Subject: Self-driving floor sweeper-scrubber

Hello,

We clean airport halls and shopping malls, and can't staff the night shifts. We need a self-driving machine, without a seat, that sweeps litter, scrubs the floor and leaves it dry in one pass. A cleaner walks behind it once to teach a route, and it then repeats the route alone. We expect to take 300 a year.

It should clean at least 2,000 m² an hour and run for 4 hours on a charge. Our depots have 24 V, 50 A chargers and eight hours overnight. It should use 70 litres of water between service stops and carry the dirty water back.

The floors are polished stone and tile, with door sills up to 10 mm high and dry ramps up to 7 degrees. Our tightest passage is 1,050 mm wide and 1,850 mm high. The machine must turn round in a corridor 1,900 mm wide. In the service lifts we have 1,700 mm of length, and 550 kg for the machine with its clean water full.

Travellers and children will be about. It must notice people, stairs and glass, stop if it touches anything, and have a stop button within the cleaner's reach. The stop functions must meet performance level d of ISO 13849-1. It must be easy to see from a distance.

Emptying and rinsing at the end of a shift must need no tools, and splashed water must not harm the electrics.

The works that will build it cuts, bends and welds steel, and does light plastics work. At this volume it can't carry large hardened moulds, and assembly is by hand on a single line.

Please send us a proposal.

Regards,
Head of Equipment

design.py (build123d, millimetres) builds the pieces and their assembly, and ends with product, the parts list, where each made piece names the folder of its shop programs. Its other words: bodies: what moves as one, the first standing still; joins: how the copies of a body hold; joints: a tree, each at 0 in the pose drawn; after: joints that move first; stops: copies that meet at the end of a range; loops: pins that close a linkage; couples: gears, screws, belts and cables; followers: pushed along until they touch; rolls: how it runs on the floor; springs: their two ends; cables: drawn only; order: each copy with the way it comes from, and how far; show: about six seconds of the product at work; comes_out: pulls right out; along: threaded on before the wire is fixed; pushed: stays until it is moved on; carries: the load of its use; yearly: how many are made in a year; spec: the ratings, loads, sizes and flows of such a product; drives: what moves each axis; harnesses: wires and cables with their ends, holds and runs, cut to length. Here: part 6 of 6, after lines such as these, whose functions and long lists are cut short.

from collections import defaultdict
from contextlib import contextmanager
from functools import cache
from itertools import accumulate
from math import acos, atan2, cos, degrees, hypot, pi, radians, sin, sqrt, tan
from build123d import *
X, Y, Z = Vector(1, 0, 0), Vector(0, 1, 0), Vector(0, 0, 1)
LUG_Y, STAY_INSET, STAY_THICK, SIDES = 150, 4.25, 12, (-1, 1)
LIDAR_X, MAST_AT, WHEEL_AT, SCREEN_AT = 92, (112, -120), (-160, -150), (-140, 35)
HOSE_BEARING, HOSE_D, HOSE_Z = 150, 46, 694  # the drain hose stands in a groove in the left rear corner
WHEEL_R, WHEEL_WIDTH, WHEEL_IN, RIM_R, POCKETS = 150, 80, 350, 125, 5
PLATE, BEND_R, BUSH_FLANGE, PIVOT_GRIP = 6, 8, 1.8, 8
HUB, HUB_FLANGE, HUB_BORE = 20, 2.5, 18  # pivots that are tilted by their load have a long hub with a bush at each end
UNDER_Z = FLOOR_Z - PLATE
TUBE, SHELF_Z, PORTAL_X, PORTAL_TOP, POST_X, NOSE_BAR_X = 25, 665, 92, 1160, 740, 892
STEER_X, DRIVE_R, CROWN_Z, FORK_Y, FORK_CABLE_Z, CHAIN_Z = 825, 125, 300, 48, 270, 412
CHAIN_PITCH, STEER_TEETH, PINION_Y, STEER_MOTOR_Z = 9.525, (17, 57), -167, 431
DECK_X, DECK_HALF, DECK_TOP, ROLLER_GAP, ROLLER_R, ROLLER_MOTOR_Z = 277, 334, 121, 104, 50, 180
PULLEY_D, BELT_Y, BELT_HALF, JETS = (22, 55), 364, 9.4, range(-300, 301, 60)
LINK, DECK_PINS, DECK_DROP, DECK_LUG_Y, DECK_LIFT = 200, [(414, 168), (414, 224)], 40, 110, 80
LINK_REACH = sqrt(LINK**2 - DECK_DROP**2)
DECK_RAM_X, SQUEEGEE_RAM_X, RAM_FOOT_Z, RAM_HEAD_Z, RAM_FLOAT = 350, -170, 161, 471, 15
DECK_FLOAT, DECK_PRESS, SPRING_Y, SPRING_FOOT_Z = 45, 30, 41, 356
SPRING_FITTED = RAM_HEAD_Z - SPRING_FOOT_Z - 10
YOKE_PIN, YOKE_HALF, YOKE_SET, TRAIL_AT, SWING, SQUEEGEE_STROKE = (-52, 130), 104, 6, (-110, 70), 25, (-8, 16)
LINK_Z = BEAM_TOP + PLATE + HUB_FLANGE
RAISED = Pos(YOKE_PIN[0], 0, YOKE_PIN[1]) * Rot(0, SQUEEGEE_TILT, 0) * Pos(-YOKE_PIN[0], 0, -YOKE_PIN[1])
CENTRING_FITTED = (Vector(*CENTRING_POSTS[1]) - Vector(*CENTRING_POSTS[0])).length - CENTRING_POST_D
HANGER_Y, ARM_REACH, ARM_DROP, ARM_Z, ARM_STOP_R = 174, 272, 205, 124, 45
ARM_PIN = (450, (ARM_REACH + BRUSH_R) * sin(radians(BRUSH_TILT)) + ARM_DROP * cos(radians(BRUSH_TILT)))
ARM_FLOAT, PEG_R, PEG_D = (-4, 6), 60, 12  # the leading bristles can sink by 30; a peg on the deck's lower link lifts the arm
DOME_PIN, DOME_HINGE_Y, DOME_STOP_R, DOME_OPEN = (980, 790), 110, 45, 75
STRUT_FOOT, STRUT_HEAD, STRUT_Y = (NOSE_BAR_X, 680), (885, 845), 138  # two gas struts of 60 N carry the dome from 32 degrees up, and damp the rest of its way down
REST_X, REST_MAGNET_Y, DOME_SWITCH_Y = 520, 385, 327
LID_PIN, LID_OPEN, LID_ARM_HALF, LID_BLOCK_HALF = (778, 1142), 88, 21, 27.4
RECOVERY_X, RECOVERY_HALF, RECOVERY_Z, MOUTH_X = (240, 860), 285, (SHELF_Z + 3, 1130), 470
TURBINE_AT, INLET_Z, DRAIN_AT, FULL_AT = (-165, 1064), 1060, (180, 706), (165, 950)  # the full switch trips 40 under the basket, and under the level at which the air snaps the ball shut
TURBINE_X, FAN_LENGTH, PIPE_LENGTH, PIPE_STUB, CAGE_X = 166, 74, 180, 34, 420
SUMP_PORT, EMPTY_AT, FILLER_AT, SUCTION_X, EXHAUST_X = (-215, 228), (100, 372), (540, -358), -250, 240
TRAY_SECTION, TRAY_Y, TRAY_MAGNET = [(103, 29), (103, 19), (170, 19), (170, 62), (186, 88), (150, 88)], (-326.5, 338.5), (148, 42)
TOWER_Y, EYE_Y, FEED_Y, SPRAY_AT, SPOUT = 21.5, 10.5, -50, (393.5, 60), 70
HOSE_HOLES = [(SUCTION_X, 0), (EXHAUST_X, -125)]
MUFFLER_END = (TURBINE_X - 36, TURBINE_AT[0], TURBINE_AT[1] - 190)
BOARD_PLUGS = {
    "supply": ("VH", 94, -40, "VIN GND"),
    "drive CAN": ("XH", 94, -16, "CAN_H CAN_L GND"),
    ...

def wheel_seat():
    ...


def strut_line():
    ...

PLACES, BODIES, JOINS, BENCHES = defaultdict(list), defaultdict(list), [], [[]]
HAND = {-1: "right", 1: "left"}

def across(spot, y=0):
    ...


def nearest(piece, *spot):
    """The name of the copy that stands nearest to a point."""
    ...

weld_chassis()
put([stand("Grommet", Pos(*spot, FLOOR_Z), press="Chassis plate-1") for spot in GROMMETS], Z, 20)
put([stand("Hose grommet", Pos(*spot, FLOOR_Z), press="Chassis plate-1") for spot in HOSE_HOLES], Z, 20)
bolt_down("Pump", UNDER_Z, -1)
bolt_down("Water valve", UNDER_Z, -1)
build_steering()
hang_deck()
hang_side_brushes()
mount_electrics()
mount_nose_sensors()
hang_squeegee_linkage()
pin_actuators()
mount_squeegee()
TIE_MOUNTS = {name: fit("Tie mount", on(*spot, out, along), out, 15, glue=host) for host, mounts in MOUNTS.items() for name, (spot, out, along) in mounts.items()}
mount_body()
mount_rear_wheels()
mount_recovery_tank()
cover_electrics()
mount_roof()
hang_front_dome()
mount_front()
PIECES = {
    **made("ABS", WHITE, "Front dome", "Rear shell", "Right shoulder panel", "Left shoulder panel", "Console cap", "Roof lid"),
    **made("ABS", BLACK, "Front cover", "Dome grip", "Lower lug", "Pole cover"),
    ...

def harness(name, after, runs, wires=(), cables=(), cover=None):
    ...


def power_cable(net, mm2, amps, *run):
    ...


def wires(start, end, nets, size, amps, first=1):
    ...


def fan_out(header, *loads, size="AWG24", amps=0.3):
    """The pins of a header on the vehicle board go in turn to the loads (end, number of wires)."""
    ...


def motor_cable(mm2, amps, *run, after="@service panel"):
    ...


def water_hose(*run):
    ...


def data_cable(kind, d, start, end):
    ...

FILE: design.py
def lidar_supply(header, end, amps):
    """On an M8 plug, pin 1 is plus and pin 3 minus."""
    first = BOARD_PLUGS[header][3].split().index("LIDAR+") + 1
    return [["LIDAR+", f"{header}.{first}", f"{end}.1", "AWG24 brown", amps], ["GND", f"{header}.{first + 1}", f"{end}.3", "AWG24 blue", amps]]


def safety_cable(name, after, nets, *run):
    """Two channels in a jacket of their own."""
    cores = [[net, str(k), str(k), colour, 0.05] for k, (net, colour) in enumerate(zip(nets.split(), ("brown", "white", "blue", "black")), 1)]
    return harness(name, after, [run], cables=[{"kind": "4x0.25 cable", "d": 4.5, "from": run[0], "to": run[-1], "cores": cores}])


HARNESSES = [
    power_cable("B+", 35, 134, "battery plus", 280, (195, 200, 560), (195, 185, 410), "fuse in"),
    power_cable("B+", 35, 134, "fuse out", 265, (390, 215, 420), "isolator in"),
    power_cable("B+", 35, 134, "isolator out", 190, (461, 245, 450), "contactor in"),
    power_cable("B+", 25, 69, "contactor out", 125, "cleaning plus"),
    power_cable("B+", 25, 57, "contactor out 2", 305, (570, 125, 470), (680, 90, 450), "drive plus"),
    power_cable("B+", 25, 8, "contactor tap", 195, (570, 190, 405), "control fuse in"),
    power_cable("B+", 25, 50, "charge plus", 180, (550, 240, 612), (490, 240, 612), "isolator tap"),
    power_cable("B-", 35, 134, "battery minus", 465, (130, 168, 596), (230, 150, 560), "minus mount", 205, (440, 112, 360), (505, 75, 385), "cleaning minus"),
    power_cable("B-", 25, 65, "cleaning minus 2", 91, "drive minus"),
    power_cable("B-", 25, 50, "charge minus", 460, (680, 200, 560), (650, 0, 500), (630, -45, 430), "drive minus 2"),
    harness("Converter feed", "@service panel", [["control fuse out", 240, (735, 185, 410), (660, 160, 440), "supply socket"], ["drive minus 3", 145, (615, 90, 425), "supply socket"]], [["B+", "control fuse out.1", "supply socket.1", "2.5 mm2 red", 8], ["B-", "drive minus 3.1", "supply socket.2", "2.5 mm2 black", 8]]),
    harness("Drive wheel", "@service panel", [
        ["traction socket", 365, (740, -70, 580), (850, -90, 645), "frame clip", 535, (835, -5, 600), (STEER_X, 0, 470), (STEER_X, 0, 310), (STEER_X, 20, 275), "fork gland", 101, (STEER_X, 102, 245), "drive motor"],
        ["feedback socket", 390, (740, -90, 580), (850, -100, 645), "frame clip"],
    ], [*wires("drive motor", "traction socket", "M+ M-", "10 mm2 silicone", 49), *wires("drive motor", "feedback socket", "+5V GND A B BRAKE+ BRAKE-", "AWG22 silicone", 0.8, 3)], cover="braid"),
    harness("Steering motor", "@service panel", [["steering socket", 245, (710, -140, 530), "steering motor"]], wires("steering socket", "steering motor", "M+ M- +5V GND CLOCK DATA", "1 mm2 silicone", 7.5), cover="braid"),
    motor_cable(2.5, 19, "roller 1 socket", 210, (415, -90, 440), (380, -80, 370), "right deck mount", 190, (255, -70, 345), (235, -70, 305), "right loop mount", 350, (105, -72, 250), (170, -78, 165), "right roller motor"),
    motor_cable(2.5, 19, "roller 2 socket", 255, (420, -10, 445), (395, 55, 375), "left deck mount", 190, (255, 70, 345), (235, 70, 305), "left loop mount", 350, (105, 70, 250), (170, 75, 165), "left roller motor"),
    motor_cable(0.75, 3, "brush 1 socket", 175, (545, -135, 430), (555, -190, 400), "right rail mount", 280, (600, -215, 345), (600, -215, 300), (620, -250, 235), "right brush motor"),
    motor_cable(0.75, 3, "brush 2 socket", 450, (555, 10, 490), (560, 170, 490), (525, 230, 410), "left rail mount", 280, (600, 215, 345), (600, 215, 300), (620, 250, 235), "left brush motor"),
    motor_cable(0.75, 2, "deck socket", 430, (450, -50, 530), (350, -5, 585), "deck actuator"),
    motor_cable(0.75, 2, "squeegee socket", 425, (430, -115, 490), (230, -80, 480), "cover front mount", 205, (175, -72, 598), "cover top mount", 325, (-115, -60, 595), (-132, -15, 520), "squeegee actuator"),
    motor_cable(2.5, 21, "turbine socket", 235, (420, -200, 445), "rail top mount", 280, (150, -265, 450), "low post mount", 230, (130, -243, 650), "high post mount", 315, (100, -220, 870), (55, -170, 950), "turbine", after="@recovery tank"),
    water_hose("filter", 325, (-222, -150, 232), (-280, -125, 262), (-270, -182, 296), "pump inlet"),
    water_hose("pump outlet", 40, "water valve inlet"),
    water_hose("water valve outlet", 305, (190, -175, 318), "hose mount", 395, (470, -140, 300), (470, -75, 250), (410, FEED_Y, 200), "spray bar"),
    harness("Control", "@service panel", [
        ["supply", 120, "control fork", 125, (182, 85, 600), "control mount", 375, (200, 110, 380), "middle mount", 175, "front mount", 170, (578, 30, 346), "CAN mount", 190, (560, -160, 420), "cleaning bus socket"],
        ["drive CAN", 95, "control fork"], ["cleaning CAN", 65, "control fork"], ["coil", 50, "control fork"], ["power socket", 245, (112, -40, 690), "control fork"],
        ["middle mount", 180, (425, 125, 420), (450, 140, 445), "coil socket"],
        ["front mount", 170, (605, 75, 375), (635, 95, 410), "board socket"], ["front mount", 215, (650, 75, 365), (670, 95, 410), "computer socket"],
        ["CAN mount", 165, (595, -130, 415), "drive bus socket"],
        ["front mount", 235, (590, 110, 420), (650, 148, 430), "remote socket"], ["front mount", 345, (585, 100, 440), (598, 200, 540), "charge interlock"],
    ], [
        *fan_out("supply", ("board socket", 2), size="1 mm2", amps=4), *wires("computer socket", "power socket", "+24V GND", "1 mm2", 3.5), *fan_out("coil", ("coil socket", 4), ("charge interlock", 2), ("remote socket", 2)),
        *fan_out("drive CAN", ("drive bus socket", 3)), *fan_out("cleaning CAN", ("cleaning bus socket", 3)),
    ], cover="twisted"),
    harness("Computer bus", "@service panel", [["computer CAN", 175, (0, -70, 680), "computer bus socket"]], fan_out("computer CAN", ("computer bus socket", 3)), cover="twisted"),
    harness("Battery bus", "@service panel", [["battery CAN", 215, (-20, 120, 660), "battery bus"]], fan_out("battery CAN", ("battery bus", 3)), cover="twisted"),
    harness("Safety link", "@service panel", [["safety", 220, (130, -32, 650), (180, -30, 600), "link mount", 295, (270, -70, 450), (315, -150, 440), "safety link socket"]], fan_out("safety", ("safety link socket", 12), amps=0.5), cover="braid"),
    safety_cable("Torque off", "@service panel", "STO_A STO_A0 STO_B STO_B0", "safe outputs socket", 385, (420, -140, 470), (580, -90, 470), "torque off socket"),

    safety_cable("Safety edge", "@service panel", "EDGE_TEST_A EDGE_TEST_B EDGE_A EDGE_B", "edge socket", 230, (430, -240, 465), "edge rail mount 1", 315, (700, -235, 395), "edge rail mount 2", 365, (930, -225, 380), (950, -130, 385), (930, -84, 345), (928, -95, 308), "edge mount", 345, (905, -215, 240), (872, -255, 170), "safety edge"),
    safety_cable("Dome switch", "@service panel", "DOME_TEST_A DOME_TEST_B DOME_A DOME_B", "dome socket", 375, (300, -100, 540), (200, -30, 565), "cross mount", 335, (230, 110, 590), (350, 200, 625), "dome mount", 270, (358, 315, 660), (362, 325, 725), (420, DOME_SWITCH_Y, 735), "dome switch"),
    safety_cable("Stop button", "@recovery tank", "STOP_TEST_A STOP_TEST_B STOP_A STOP_B", "stop socket", 280, (325, -250, 580), "stop mount 1", 335, (175, -242, 640), (135, -255, 760), "stop mount 2", 220, "stop mount 3", 135, (115, -255, 1135), "stop mount 4", 260, "stop mount 5", 180, (95, 115, 1175), "stop button"),
    harness("Right chassis", "@service panel", [
        ["right chassis", 255, (-80, -70, 640), (-120, -100, 600), "right rear mount", 275, (-190, -100, 360), (-180, -100, 312), "pump mount", 150, "valve mount", 255, (20, -170, 215), "right odometer"],
        ["pump mount", 85, "pump"], ["valve mount", 95, "valve"],
    ], fan_out("right chassis", ("pump", 2), ("valve", 2), ("right odometer", 4), size="AWG22", amps=1.3), cover="braid"),
    harness("Left chassis", "@service panel", [
        ["left chassis", 215, (-90, 95, 630), "left rear mount", 290, (-190, 100, 360), (-190, 112, 312), "sump mount", 315, (-120, 235, 280), (-10, 225, 200), "left odometer"],
        ["left rear mount", 270, (-150, 135, 430), (-235, 115, 380), "clean level"],
    ], fan_out("left chassis", ("left odometer", 4), ("clean level", 2)), cover="braid"),
    harness("Front", "@service panel", [
        ["front", 255, (125, 160, 650), "left bar mount 1", 280, "left bar mount 2", 280, "left bar mount 3", 170, (830, 215, 630), "left nose mount", 115, "middle nose mount", 270, "right nose mount", 255, (850, -330, 610), "right front sonar"],
        ["right nose mount", 205, (915, -285, 640), "right light"],
        ["left nose mount", 310, (850, 330, 610), "left front sonar"], ["left nose mount", 250, (915, 285, 640), "left light"],
        ["left nose mount", 435, (925, 100, 560), (930, 80, 350), (930, 90, 312), "scanner mount", 245, (950, 172, 270), (984, 115, 214), "flat lidar supply"],
        ["nose", 300, (100, 160, 660), "left bar mount 1"], ["middle nose mount", 360, (935, 0, 560), (950, 0, 420), "nose sonar"],
        ["middle nose mount", 345, (930, -40, 590), (940, -105, 490), "right drop sensor"], ["left nose mount", 280, (925, 125, 580), (940, 108, 490), "left drop sensor"],
    ], [*fan_out("front", ("right front sonar", 4), ("left front sonar", 4), ("right light", 2), ("left light", 2)), *fan_out("nose", ("nose sonar", 4), ("right drop sensor", 3), ("left drop sensor", 3)), *lidar_supply("nose", "flat lidar supply", 0.15)], cover="braid"),
    harness("Flat lidar", "@service panel", [
        ["scanner socket", 330, (130, -200, 725), (162, -210, 660), (215, -225, 612), "right bar mount 1", 230, "right bar mount 2", 230, "right bar mount 3", 700, (860, -235, 600), (940, -150, 440), (930, -80, 345), (950, -115, 270), (984, -105, 214), "flat lidar"],
        ["camera 3 socket", 370, (120, -195, 725), (162, -210, 660), (215, -225, 612), "right bar mount 1"], ["right bar mount 3", 440, (870, -225, 615), (905, -70, 585), "nose camera"],
    ], cables=[data_cable("Cat5 cable", 4.5, "scanner socket", "flat lidar"), data_cable("USB cable", 3.5, "camera 3 socket", "nose camera")]),
    harness("Roof signals", "@recovery tank", [
        ["console", 140, "roof fork", 235, (30, 200, 770), "left post mount 1", 220, "left post mount 2", 155, (80, 235, 1115), "left roof mount", 210, "right roof mount", 360, (40, -85, 1135), (-100, -150, 1135), "wheel encoder"],
        ["beacon", 175, "roof fork"], ["left shoulder", 125, "roof fork"], ["tank", 255, (70, 10, 700), "roof fork"],
        ["left post mount 1", 400, (100, 320, 880), (280, 335, 790), "left side sonar"], ["left post mount 1", 275, (80, 215, 900), (165, 168, 947), "dirty level"],
        ["left post mount 2", 220, (20, 310, 1075), "left projector"],
        ["left roof mount", 220, (30, 120, 1150), "key switch"], ["left roof mount", 270, (0, 90, 1150), "drive switch"],
        ["right roof mount", 505, (118, -85, 1150), (*MAST_AT, 1250), "beacon lamp"], ["right roof mount", 285, (122, -55, 1150), (108, 0, 1240), "lidar supply"],
    ], [
        *fan_out("console", ("key switch", 4), ("wheel encoder", 4), ("drive switch", 3)), *fan_out("beacon", ("beacon lamp", 2)), *lidar_supply("beacon", "lidar supply", 0.5),
        *fan_out("left shoulder", ("left side sonar", 4), ("left projector", 2)), *fan_out("tank", ("dirty level", 2)),
    ], cover="braid"),
    harness("Right shoulder", "@recovery tank", [
        ["right shoulder", 390, (75, -90, 725), (92, -222, 738), "right post mount", 400, (55, -235, 950), (0, -320, 1030), "right projector"],
        ["right post mount", 400, (135, -250, 890), (280, -350, 790), "right side sonar"],
    ], fan_out("right shoulder", ("right side sonar", 4), ("right projector", 2)), cover="braid"),
    harness("Roof data", "@recovery tank", [
        ["lidar socket", 85, "data fork", 160, "data mount 1", 145, "data mount 2", 185, (69, -245, 1125), "data mount 3", 120, "data mount 4", 280, "data mount 5", 240, (50, 280, 1130), "left camera"],
        ["camera 1 socket", 100, "data fork"], ["camera 2 socket", 140, "data fork"], ["screen socket", 125, "data fork"], ["aerial socket", 150, "data fork"],
        ["data mount 2", 205, (50, -310, 1090), "right camera"], ["data mount 3", 255, (0, -85, 1180), "aerial"],
        ["data mount 4", 290, (85, 0, 1210), "lidar"], ["data mount 4", 335, (0, 20, 1150), (-100, 35, 1170), "screen"],
    ], cables=[
        data_cable("Cat5 cable", 4.5, "lidar socket", "lidar"), data_cable("coax", 2.8, "aerial socket", "aerial"), data_cable("USB cable", 3.5, "screen socket", "screen"),
        data_cable("USB cable", 3.5, "camera 1 socket", "right camera"), data_cable("USB cable", 3.5, "camera 2 socket", "left camera"),
    ]),
]


def hinge(name, parent, at, axis, moves=None, **words):
    return {"name": name, "type": "hinge", "on": parent, "moves": moves or name, "at": list(at), "axis": list(axis), **words}


def floating_head(name, x, rise):
    """An actuator's head pin turns and rises in the slots of its towers, so that what hangs on it follows the floor."""
    return {"name": name, "type": "turn-slide", "on": "frame", "moves": name, "at": [x, 0, RAM_HEAD_Z], "axis": [0, 0, 1], "about": [0, 1, 0], "range": [0, rise], "holds_by": "load"}


def hinge_on(name, parent, place, moves=None, **words):
    """A hinge about a place's z axis."""
    return hinge(name, parent, place.position, place.z_axis.direction, moves, **words)


def drive(joint, fixed, moving, rated, peak, speed, **words):
    return {"joint": joint, "by": [fixed, moving], "rated": rated, "peak": peak, "speed": speed, **words}


SUCTION_HOSE = [("squeegee", PLACES["Hose cuff"][0].position, PLACES["Hose cuff"][0].z_axis.direction), ("frame", (SUCTION_X, 0, 320), Z), ("frame", (SUCTION_X, 0, 840), Z), ("frame", (-50, 0, INLET_Z), X), ("frame", (RECOVERY_X[0] - PIPE_STUB, 0, INLET_Z), X)]
EXHAUST_HOSE = [("frame", MUFFLER_END, -Z), ("frame", (194, -140, SHELF_Z), X / 4 - Z), ("frame", (*HOSE_HOLES[1], 430), -Z), ("frame", (*HOSE_HOLES[1], UNDER_Z - 2), -Z)]
HANGING = {"deck actuator.slide": 0, "squeegee actuator.slide": 0}
ROLLER_X = {"rear": DECK_X - ROLLER_GAP / 2, "front": DECK_X + ROLLER_GAP / 2}
FRAME_PINS = [(x + LINK_REACH, z + DECK_DROP) for x, z in DECK_PINS]
ARM_STOPS = {hand: [f"{hand.capitalize()} brush arm-1", nearest("Long pivot screw", *across(ARM_PIN, s * HANGER_Y))] for s, hand in HAND.items()}
DOME_STOP = ["Right dome lug-1", nearest("Pivot screw", DOME_PIN[0] - DOME_STOP_R, -DOME_HINGE_Y, DOME_PIN[1])]
STRUT_MID = STRUT_Y + PIVOT_GRIP / 2

product = {
    "name": "Autonomous sweeper-scrubber",
    "yearly": 300,
    "pieces": PIECES,
    "bodies": BODIES,
    "joins": JOINS,
    "joints": [
        hinge("steering", "frame", (STEER_X, 0, CHAIN_Z), Z, "fork", range=[-90, 90]),
        hinge("steering pinion", "frame", (STEER_X, PINION_Y, CHAIN_Z), Z),
        hinge("traction", "fork", (STEER_X, 0, DRIVE_R), Y, "drive wheel"),
        *[hinge(f"{hand} wheel", "frame", (0, s * (WHEEL_IN + 32), WHEEL_R), Y) for s, hand in HAND.items()],
        hinge("lower arms", "frame", across(FRAME_PINS[0]), Y),
        hinge("upper arms", "frame", across(FRAME_PINS[1]), Y),
        hinge("deck", "lower arms", across(DECK_PINS[0]), Y),
        floating_head("deck actuator", DECK_RAM_X, DECK_FLOAT),
        {"name": "deck lift", "type": "slide", "on": "deck actuator", "moves": "deck rod", "at": [DECK_RAM_X, 0, 290], "axis": [0, 0, 1], "range": [-DECK_PRESS, DECK_LIFT], "after": HANGING},  # below 0 it stretches the springs: 38 to 52 kg on the rollers, set by their current, with 15 of float left
        *[hinge(f"{name} roller", "deck", (x, 0, ROLLER_R), Y * s) for s, (name, x) in zip(SIDES, ROLLER_X.items())],
        *[hinge(f"{name} rotor", "deck", (DECK_X, s * DECK_HALF, ROLLER_MOTOR_Z), Y * s) for s, name in zip(SIDES, ROLLER_X)],
        *[hinge(f"{hand} brush arm", "frame", across(ARM_PIN, s * (HANGER_Y + 10)), -Y, range=list(ARM_FLOAT)) for s, hand in HAND.items()],
        *[hinge_on(f"{hand} brush", f"{hand} brush arm", place * Pos(0, 0, ARM_Z) * Rot(90 + 90 * s, 0, 0)) for (s, hand), place in zip(HAND.items(), PLACES["Side brush"])],
        {"name": "tray", "type": "slide", "on": "deck", "moves": "tray", "at": across(TRAY_MAGNET), "axis": [0, 1, 0], "range": [0, 2 * DECK_HALF + PLATE], "comes_out": True},
        hinge("yoke", "frame", across(YOKE_PIN), Y),
        floating_head("squeegee actuator", SQUEEGEE_RAM_X, RAM_FLOAT),
        {"name": "squeegee lift", "type": "slide", "on": "squeegee actuator", "moves": "squeegee rod", "at": [SQUEEGEE_RAM_X, 0, 290], "axis": [0, 0, 1], "range": list(SQUEEGEE_STROKE), "after": HANGING},  # lifts the blade by 58; the casters land at -3, and below that the beam floats
        hinge_on("squeegee swing", "yoke", RAISED * Pos(TRAIL_AT[0], -TRAIL_AT[1], LINK_Z + HUB / 2), "right link", range=[-SWING, SWING]),
        hinge_on("left link", "yoke", RAISED * Pos(*TRAIL_AT, LINK_Z + HUB / 2)),
        hinge_on("squeegee", "right link", RAISED * Pos(TRAIL_AT[0] - LINK, -TRAIL_AT[1], LINK_Z + HUB / 2)),
        *[hinge_on(f"{hand} end roller", "squeegee", place) for hand, place in zip(HAND.values(), PLACES["End roller"])],
        *[hinge_on(f"{hand} swivel", "squeegee", place * Pos(0, 0, 43)) for hand, place in zip(HAND.values(), PLACES["Caster fork"])],
        *[hinge_on(f"{hand} caster", f"{hand} swivel", place) for hand, place in zip(HAND.values(), PLACES["Caster wheel"])],
        hinge("hand wheel", "frame", wheel_seat().origin, wheel_seat().z_dir, holds_by=["Wheel encoder-1", "Wheel encoder shaft-1"]),
        hinge("spinner", "hand wheel", PLACES["Spinner knob"][0].position, wheel_seat().z_dir),
        hinge("front dome", "frame", across(DOME_PIN), Y, range=[0, DOME_OPEN], holds_by=["Strut tube-1", "Strut rod-1"]),
        *[hinge(f"{hand} strut rod", "frame", across(STRUT_FOOT, s * STRUT_MID), Y) for s, hand in HAND.items()],
        *[{"name": f"{hand} strut", "type": "slide", "on": f"{hand} strut rod", "moves": f"{hand} strut tube", "at": across(STRUT_FOOT, s * STRUT_MID), "axis": list(strut_line().normalized())} for s, hand in HAND.items()],
        hinge("roof lid", "front dome", across(LID_PIN), Y, range=[0, LID_OPEN]),
    ],
    "loops": [
        {"between": ["upper arms", "deck"], "at": across(DECK_PINS[1]), "axis": [0, 1, 0]},
        {"between": ["deck rod", "deck"], "at": [DECK_RAM_X, 0, RAM_FOOT_Z], "axis": [0, 1, 0]},
        {"between": ["squeegee rod", "yoke"], "at": [SQUEEGEE_RAM_X, 0, RAM_FOOT_Z], "axis": [0, 1, 0]},
        {"between": ["left link", "squeegee"], "at": list((RAISED * Pos(TRAIL_AT[0] - LINK, TRAIL_AT[1], LINK_Z + HUB / 2)).position), "axis": list(RAISED.z_axis.direction)},
        *[{"between": [f"{hand} strut tube", "front dome"], "at": across(STRUT_HEAD, s * STRUT_MID), "axis": [0, 1, 0]} for s, hand in HAND.items()],
    ],
    "stops": [
        {"joint": "tray", "at": 0, "between": ["Tray magnet-2", "Tray magnet-1"]},
        *[{"joint": "deck actuator.slide", "at": rise, "between": ["Spring pin-1", "Deck tower-1"]} for rise in (0, DECK_FLOAT)],
        *[{"joint": "squeegee actuator.slide", "at": rise, "between": ["Head pin-1", "Actuator tower-1"]} for rise in (0, RAM_FLOAT)],
        {"joint": "squeegee swing", "at": -SWING, "between": ["Trailing link-1", "Swing buffer-1"]},
        {"joint": "squeegee swing", "at": SWING, "between": ["Trailing link-1", "Swing buffer-2"]},
        *[{"joint": f"{hand} brush arm", "at": angle, "between": pair} for hand, pair in ARM_STOPS.items() for angle in ARM_FLOAT],
        {"joint": "front dome", "at": 0, "between": ["Dome grip-1", "Body tank-1"]},
        {"joint": "front dome", "at": DOME_OPEN, "between": DOME_STOP},
        {"joint": "roof lid", "at": 0, "between": ["Roof lid-1", "Front dome-1"]},
        {"joint": "roof lid", "at": LID_OPEN, "between": ["Lid arm-1", "Lid block-1"]},
    ],
    "couples": [
        {"follows": "steering pinion", "drive": "steering", "between": ["Steering pinion-1", "Steering sprocket-1"], "belt": "Steering chain-1"},
        *[{"follows": f"{name} rotor", "drive": f"{name} roller", "between": [f"Motor pulley-{k}", f"Roller pulley-{k}"], "belt": f"Roller belt-{k}"} for k, name in enumerate(ROLLER_X, 1)],
    ],
    "followers": [{"joint": f"{hand} brush arm", "between": [f"{hand.capitalize()} brush arm-1", f"Lift peg-{k}"], "pushed": True} for k, hand in enumerate(HAND.values(), 1)],
    "springs": [
        *[{"copy": f"Deck spring-{k}", "from": ["frame", list(place.position)], "to": ["deck actuator", list(place.position + Z * SPRING_FITTED)]} for k, place in enumerate(PLACES["Deck spring"], 1)],
        *[{"copy": f"Centring spring-{k}", "from": ["yoke", list(place.position)], "to": ["squeegee", list((place * Pos(0, 0, CENTRING_FITTED)).position)]} for k, place in enumerate(PLACES["Centring spring"], 1)],
    ],
    "drives": [
        drive("traction", "Drive motor-1", "Drive wheel-1", 100, 200, 504, brake=True),  # 1000 W at 84 rpm, 88% through the gears; with the clean tank at its brim, travel up a dry 8 degrees asks 93 N m, scrubbing up 5 degrees 75
        drive("steering", "Steering motor-1", "Steering motor shaft-1", 60, 120, 60),  # 0.48 N m x 50 x 57/17 x 75%
        *[drive(f"{name} roller", f"Roller motor-{k}", f"Roller motor shaft-{k}", 3.7, 8, 5400) for k, name in enumerate(ROLLER_X, 1)],  # 1.57 N m x 2.5 x 95%
        *[drive(f"{hand} brush", f"Brush motor-{k}", f"Brush motor shaft-{k}", 4.6, 9, 600) for k, hand in enumerate(HAND.values(), 1)],  # 0.19 N m x 30 x 80%
        *[drive(f"{name} lift", f"Actuator case-{k}", f"Actuator rod-{k}", 750, 1000, 15, brake=True) for k, name in enumerate(("deck", "squeegee"), 1)],
    ],
    "rolls": {"along": [1, 0, 0], "wheels": [["traction", "Drive wheel-1"], ["right wheel", "Tyre-1"], ["left wheel", "Tyre-2"]], "driven_by": "traction"},
    "carries": [{"on": ["Body tank-1"], "newtons": 1180}, {"on": ["Tank shelf-1"], "newtons": 1010}],  # both tanks filled past their working levels
    # Rails: B+ 24 V from the battery, through the 175 A fuse, the isolator and the contactor, 134 A with every load at its rating (57 + 69 + 8);
    # 24 V 8 A for the controls from the converter, behind a 15 A fuse; USB 5 V from the computer. On the vehicle board, behind F1 (6.3 A): LIDAR+ 24 V 0.65 A
    # behind F2 (1.5 A); WATER+ 24 V 1.5 A for pump and valve behind F3 (3 A, slow); +24V 1.1 A for lamps, key, safety controller and U1 (5 V 1 A) behind F4 (2 A).
    # CAN is a star of short stubs, terminated on the vehicle board alone.
    # Drive controller: drive motor 49 A with its brake and encoder (harness Drive wheel), steering motor 7.5 A with its encoder (Steering motor).
    # Cleaning controller, a cable each: two roller motors 19 A, turbine 21 A, two brush motors 3 A, two actuators 2 A.
    # Vehicle board: pump, valve, odometers and clean-water level (Right and Left chassis); front sonars, drop sensors, lights and the flat lidar's supply (Front);
    # side sonars, projectors, beacon, the lidar's supply, hand wheel, drive switch, dirty-water level and key (Roof signals, Right shoulder); contactor,
    # charge interlock, the converter's remote and CAN (Control); the battery's state of charge (Battery bus).
    # Safety controller: stop button, safety edge and dome switch, each on two channels with their own test pulses, in a cable of its own; key and charge
    # interlock in series (ENABLE), the contactor's mirror contact and both odometers (Safety link). Any of them, a short or a disagreement between channels
    # drops its three outputs: the contactor's coil (SAFE), and both safe-torque-off channels (Torque off), which also let the brake close.
    # After a bump the board asks for BACK_OFF, for the computer or the REVERSE rocker. The controller then passes over the edge alone, for 5 s at most, and only
    # while both odometers show no forward travel and under 0.15 m/s. The board closes the contactor once the controllers are precharged; the key's second pole
    # switches the converter off.
    # Computer: lidar, side cameras, screen and aerial (Roof data), flat lidar and nose camera (Flat lidar), CAN (Computer bus).
    # The suction hose, and the exhaust hose that leads the wet air past the electronics and out under the chassis.
    "cables": [{"d": HOSE_D, "finish": "black rubber", "through": [[body, list(spot), list(way)] for body, spot, way in hose]} for hose in (SUCTION_HOSE, EXHAUST_HOSE)],
    "harnesses": HARNESSES,
    "order": BENCHES[0],
    "show": [
        {"move": {"deck lift": -20, "deck actuator.slide": 20, "squeegee lift": -5, "squeegee actuator.slide": 5}, "seconds": 0.6},
        {"move": {"traction": 450, "rear roller": 2160, "front roller": 2160, "right brush": 1080, "left brush": 1080, "squeegee swing": 12, "right swivel": 15, "left swivel": 15}, "seconds": 3, "steady": True},
        {"move": {"deck lift": DECK_LIFT, "squeegee lift": SQUEEGEE_STROKE[1], **HANGING, "squeegee swing": 0, "steering": 50, "hand wheel": 200, "roof lid": LID_OPEN}, "seconds": 1.2},
        {"move": {"roof lid": 0, "front dome": DOME_OPEN}, "seconds": 1.2},
    ],
    # Scrubbing a level floor draws 69 A (rollers 27, turbine 21, travel 13, side brushes 3, controls 5): 4.1 hours on 90% of 314 Ah.
    "spec": {"grams": 360000, "volts": 24, "watts": 1650, "run_hours": 4, "size": [1520, 920, 1650], "flows": [
        {"of": "water", "bar": 0.5, "in": [SPRAY_AT[0], FEED_Y, SPRAY_AT[1] + 28], "out": [SPRAY_AT[0], JETS[-1], SPRAY_AT[1] - 5.5], "bore": 1.5},
        {"of": "air", "bar": 0.17, "in": [RECOVERY_X[0] - 30, 0, INLET_Z], "out": [*MUFFLER_END[:2], MUFFLER_END[2] + 4], "bore": 8},  # the pressure is a vacuum
    ]},
}
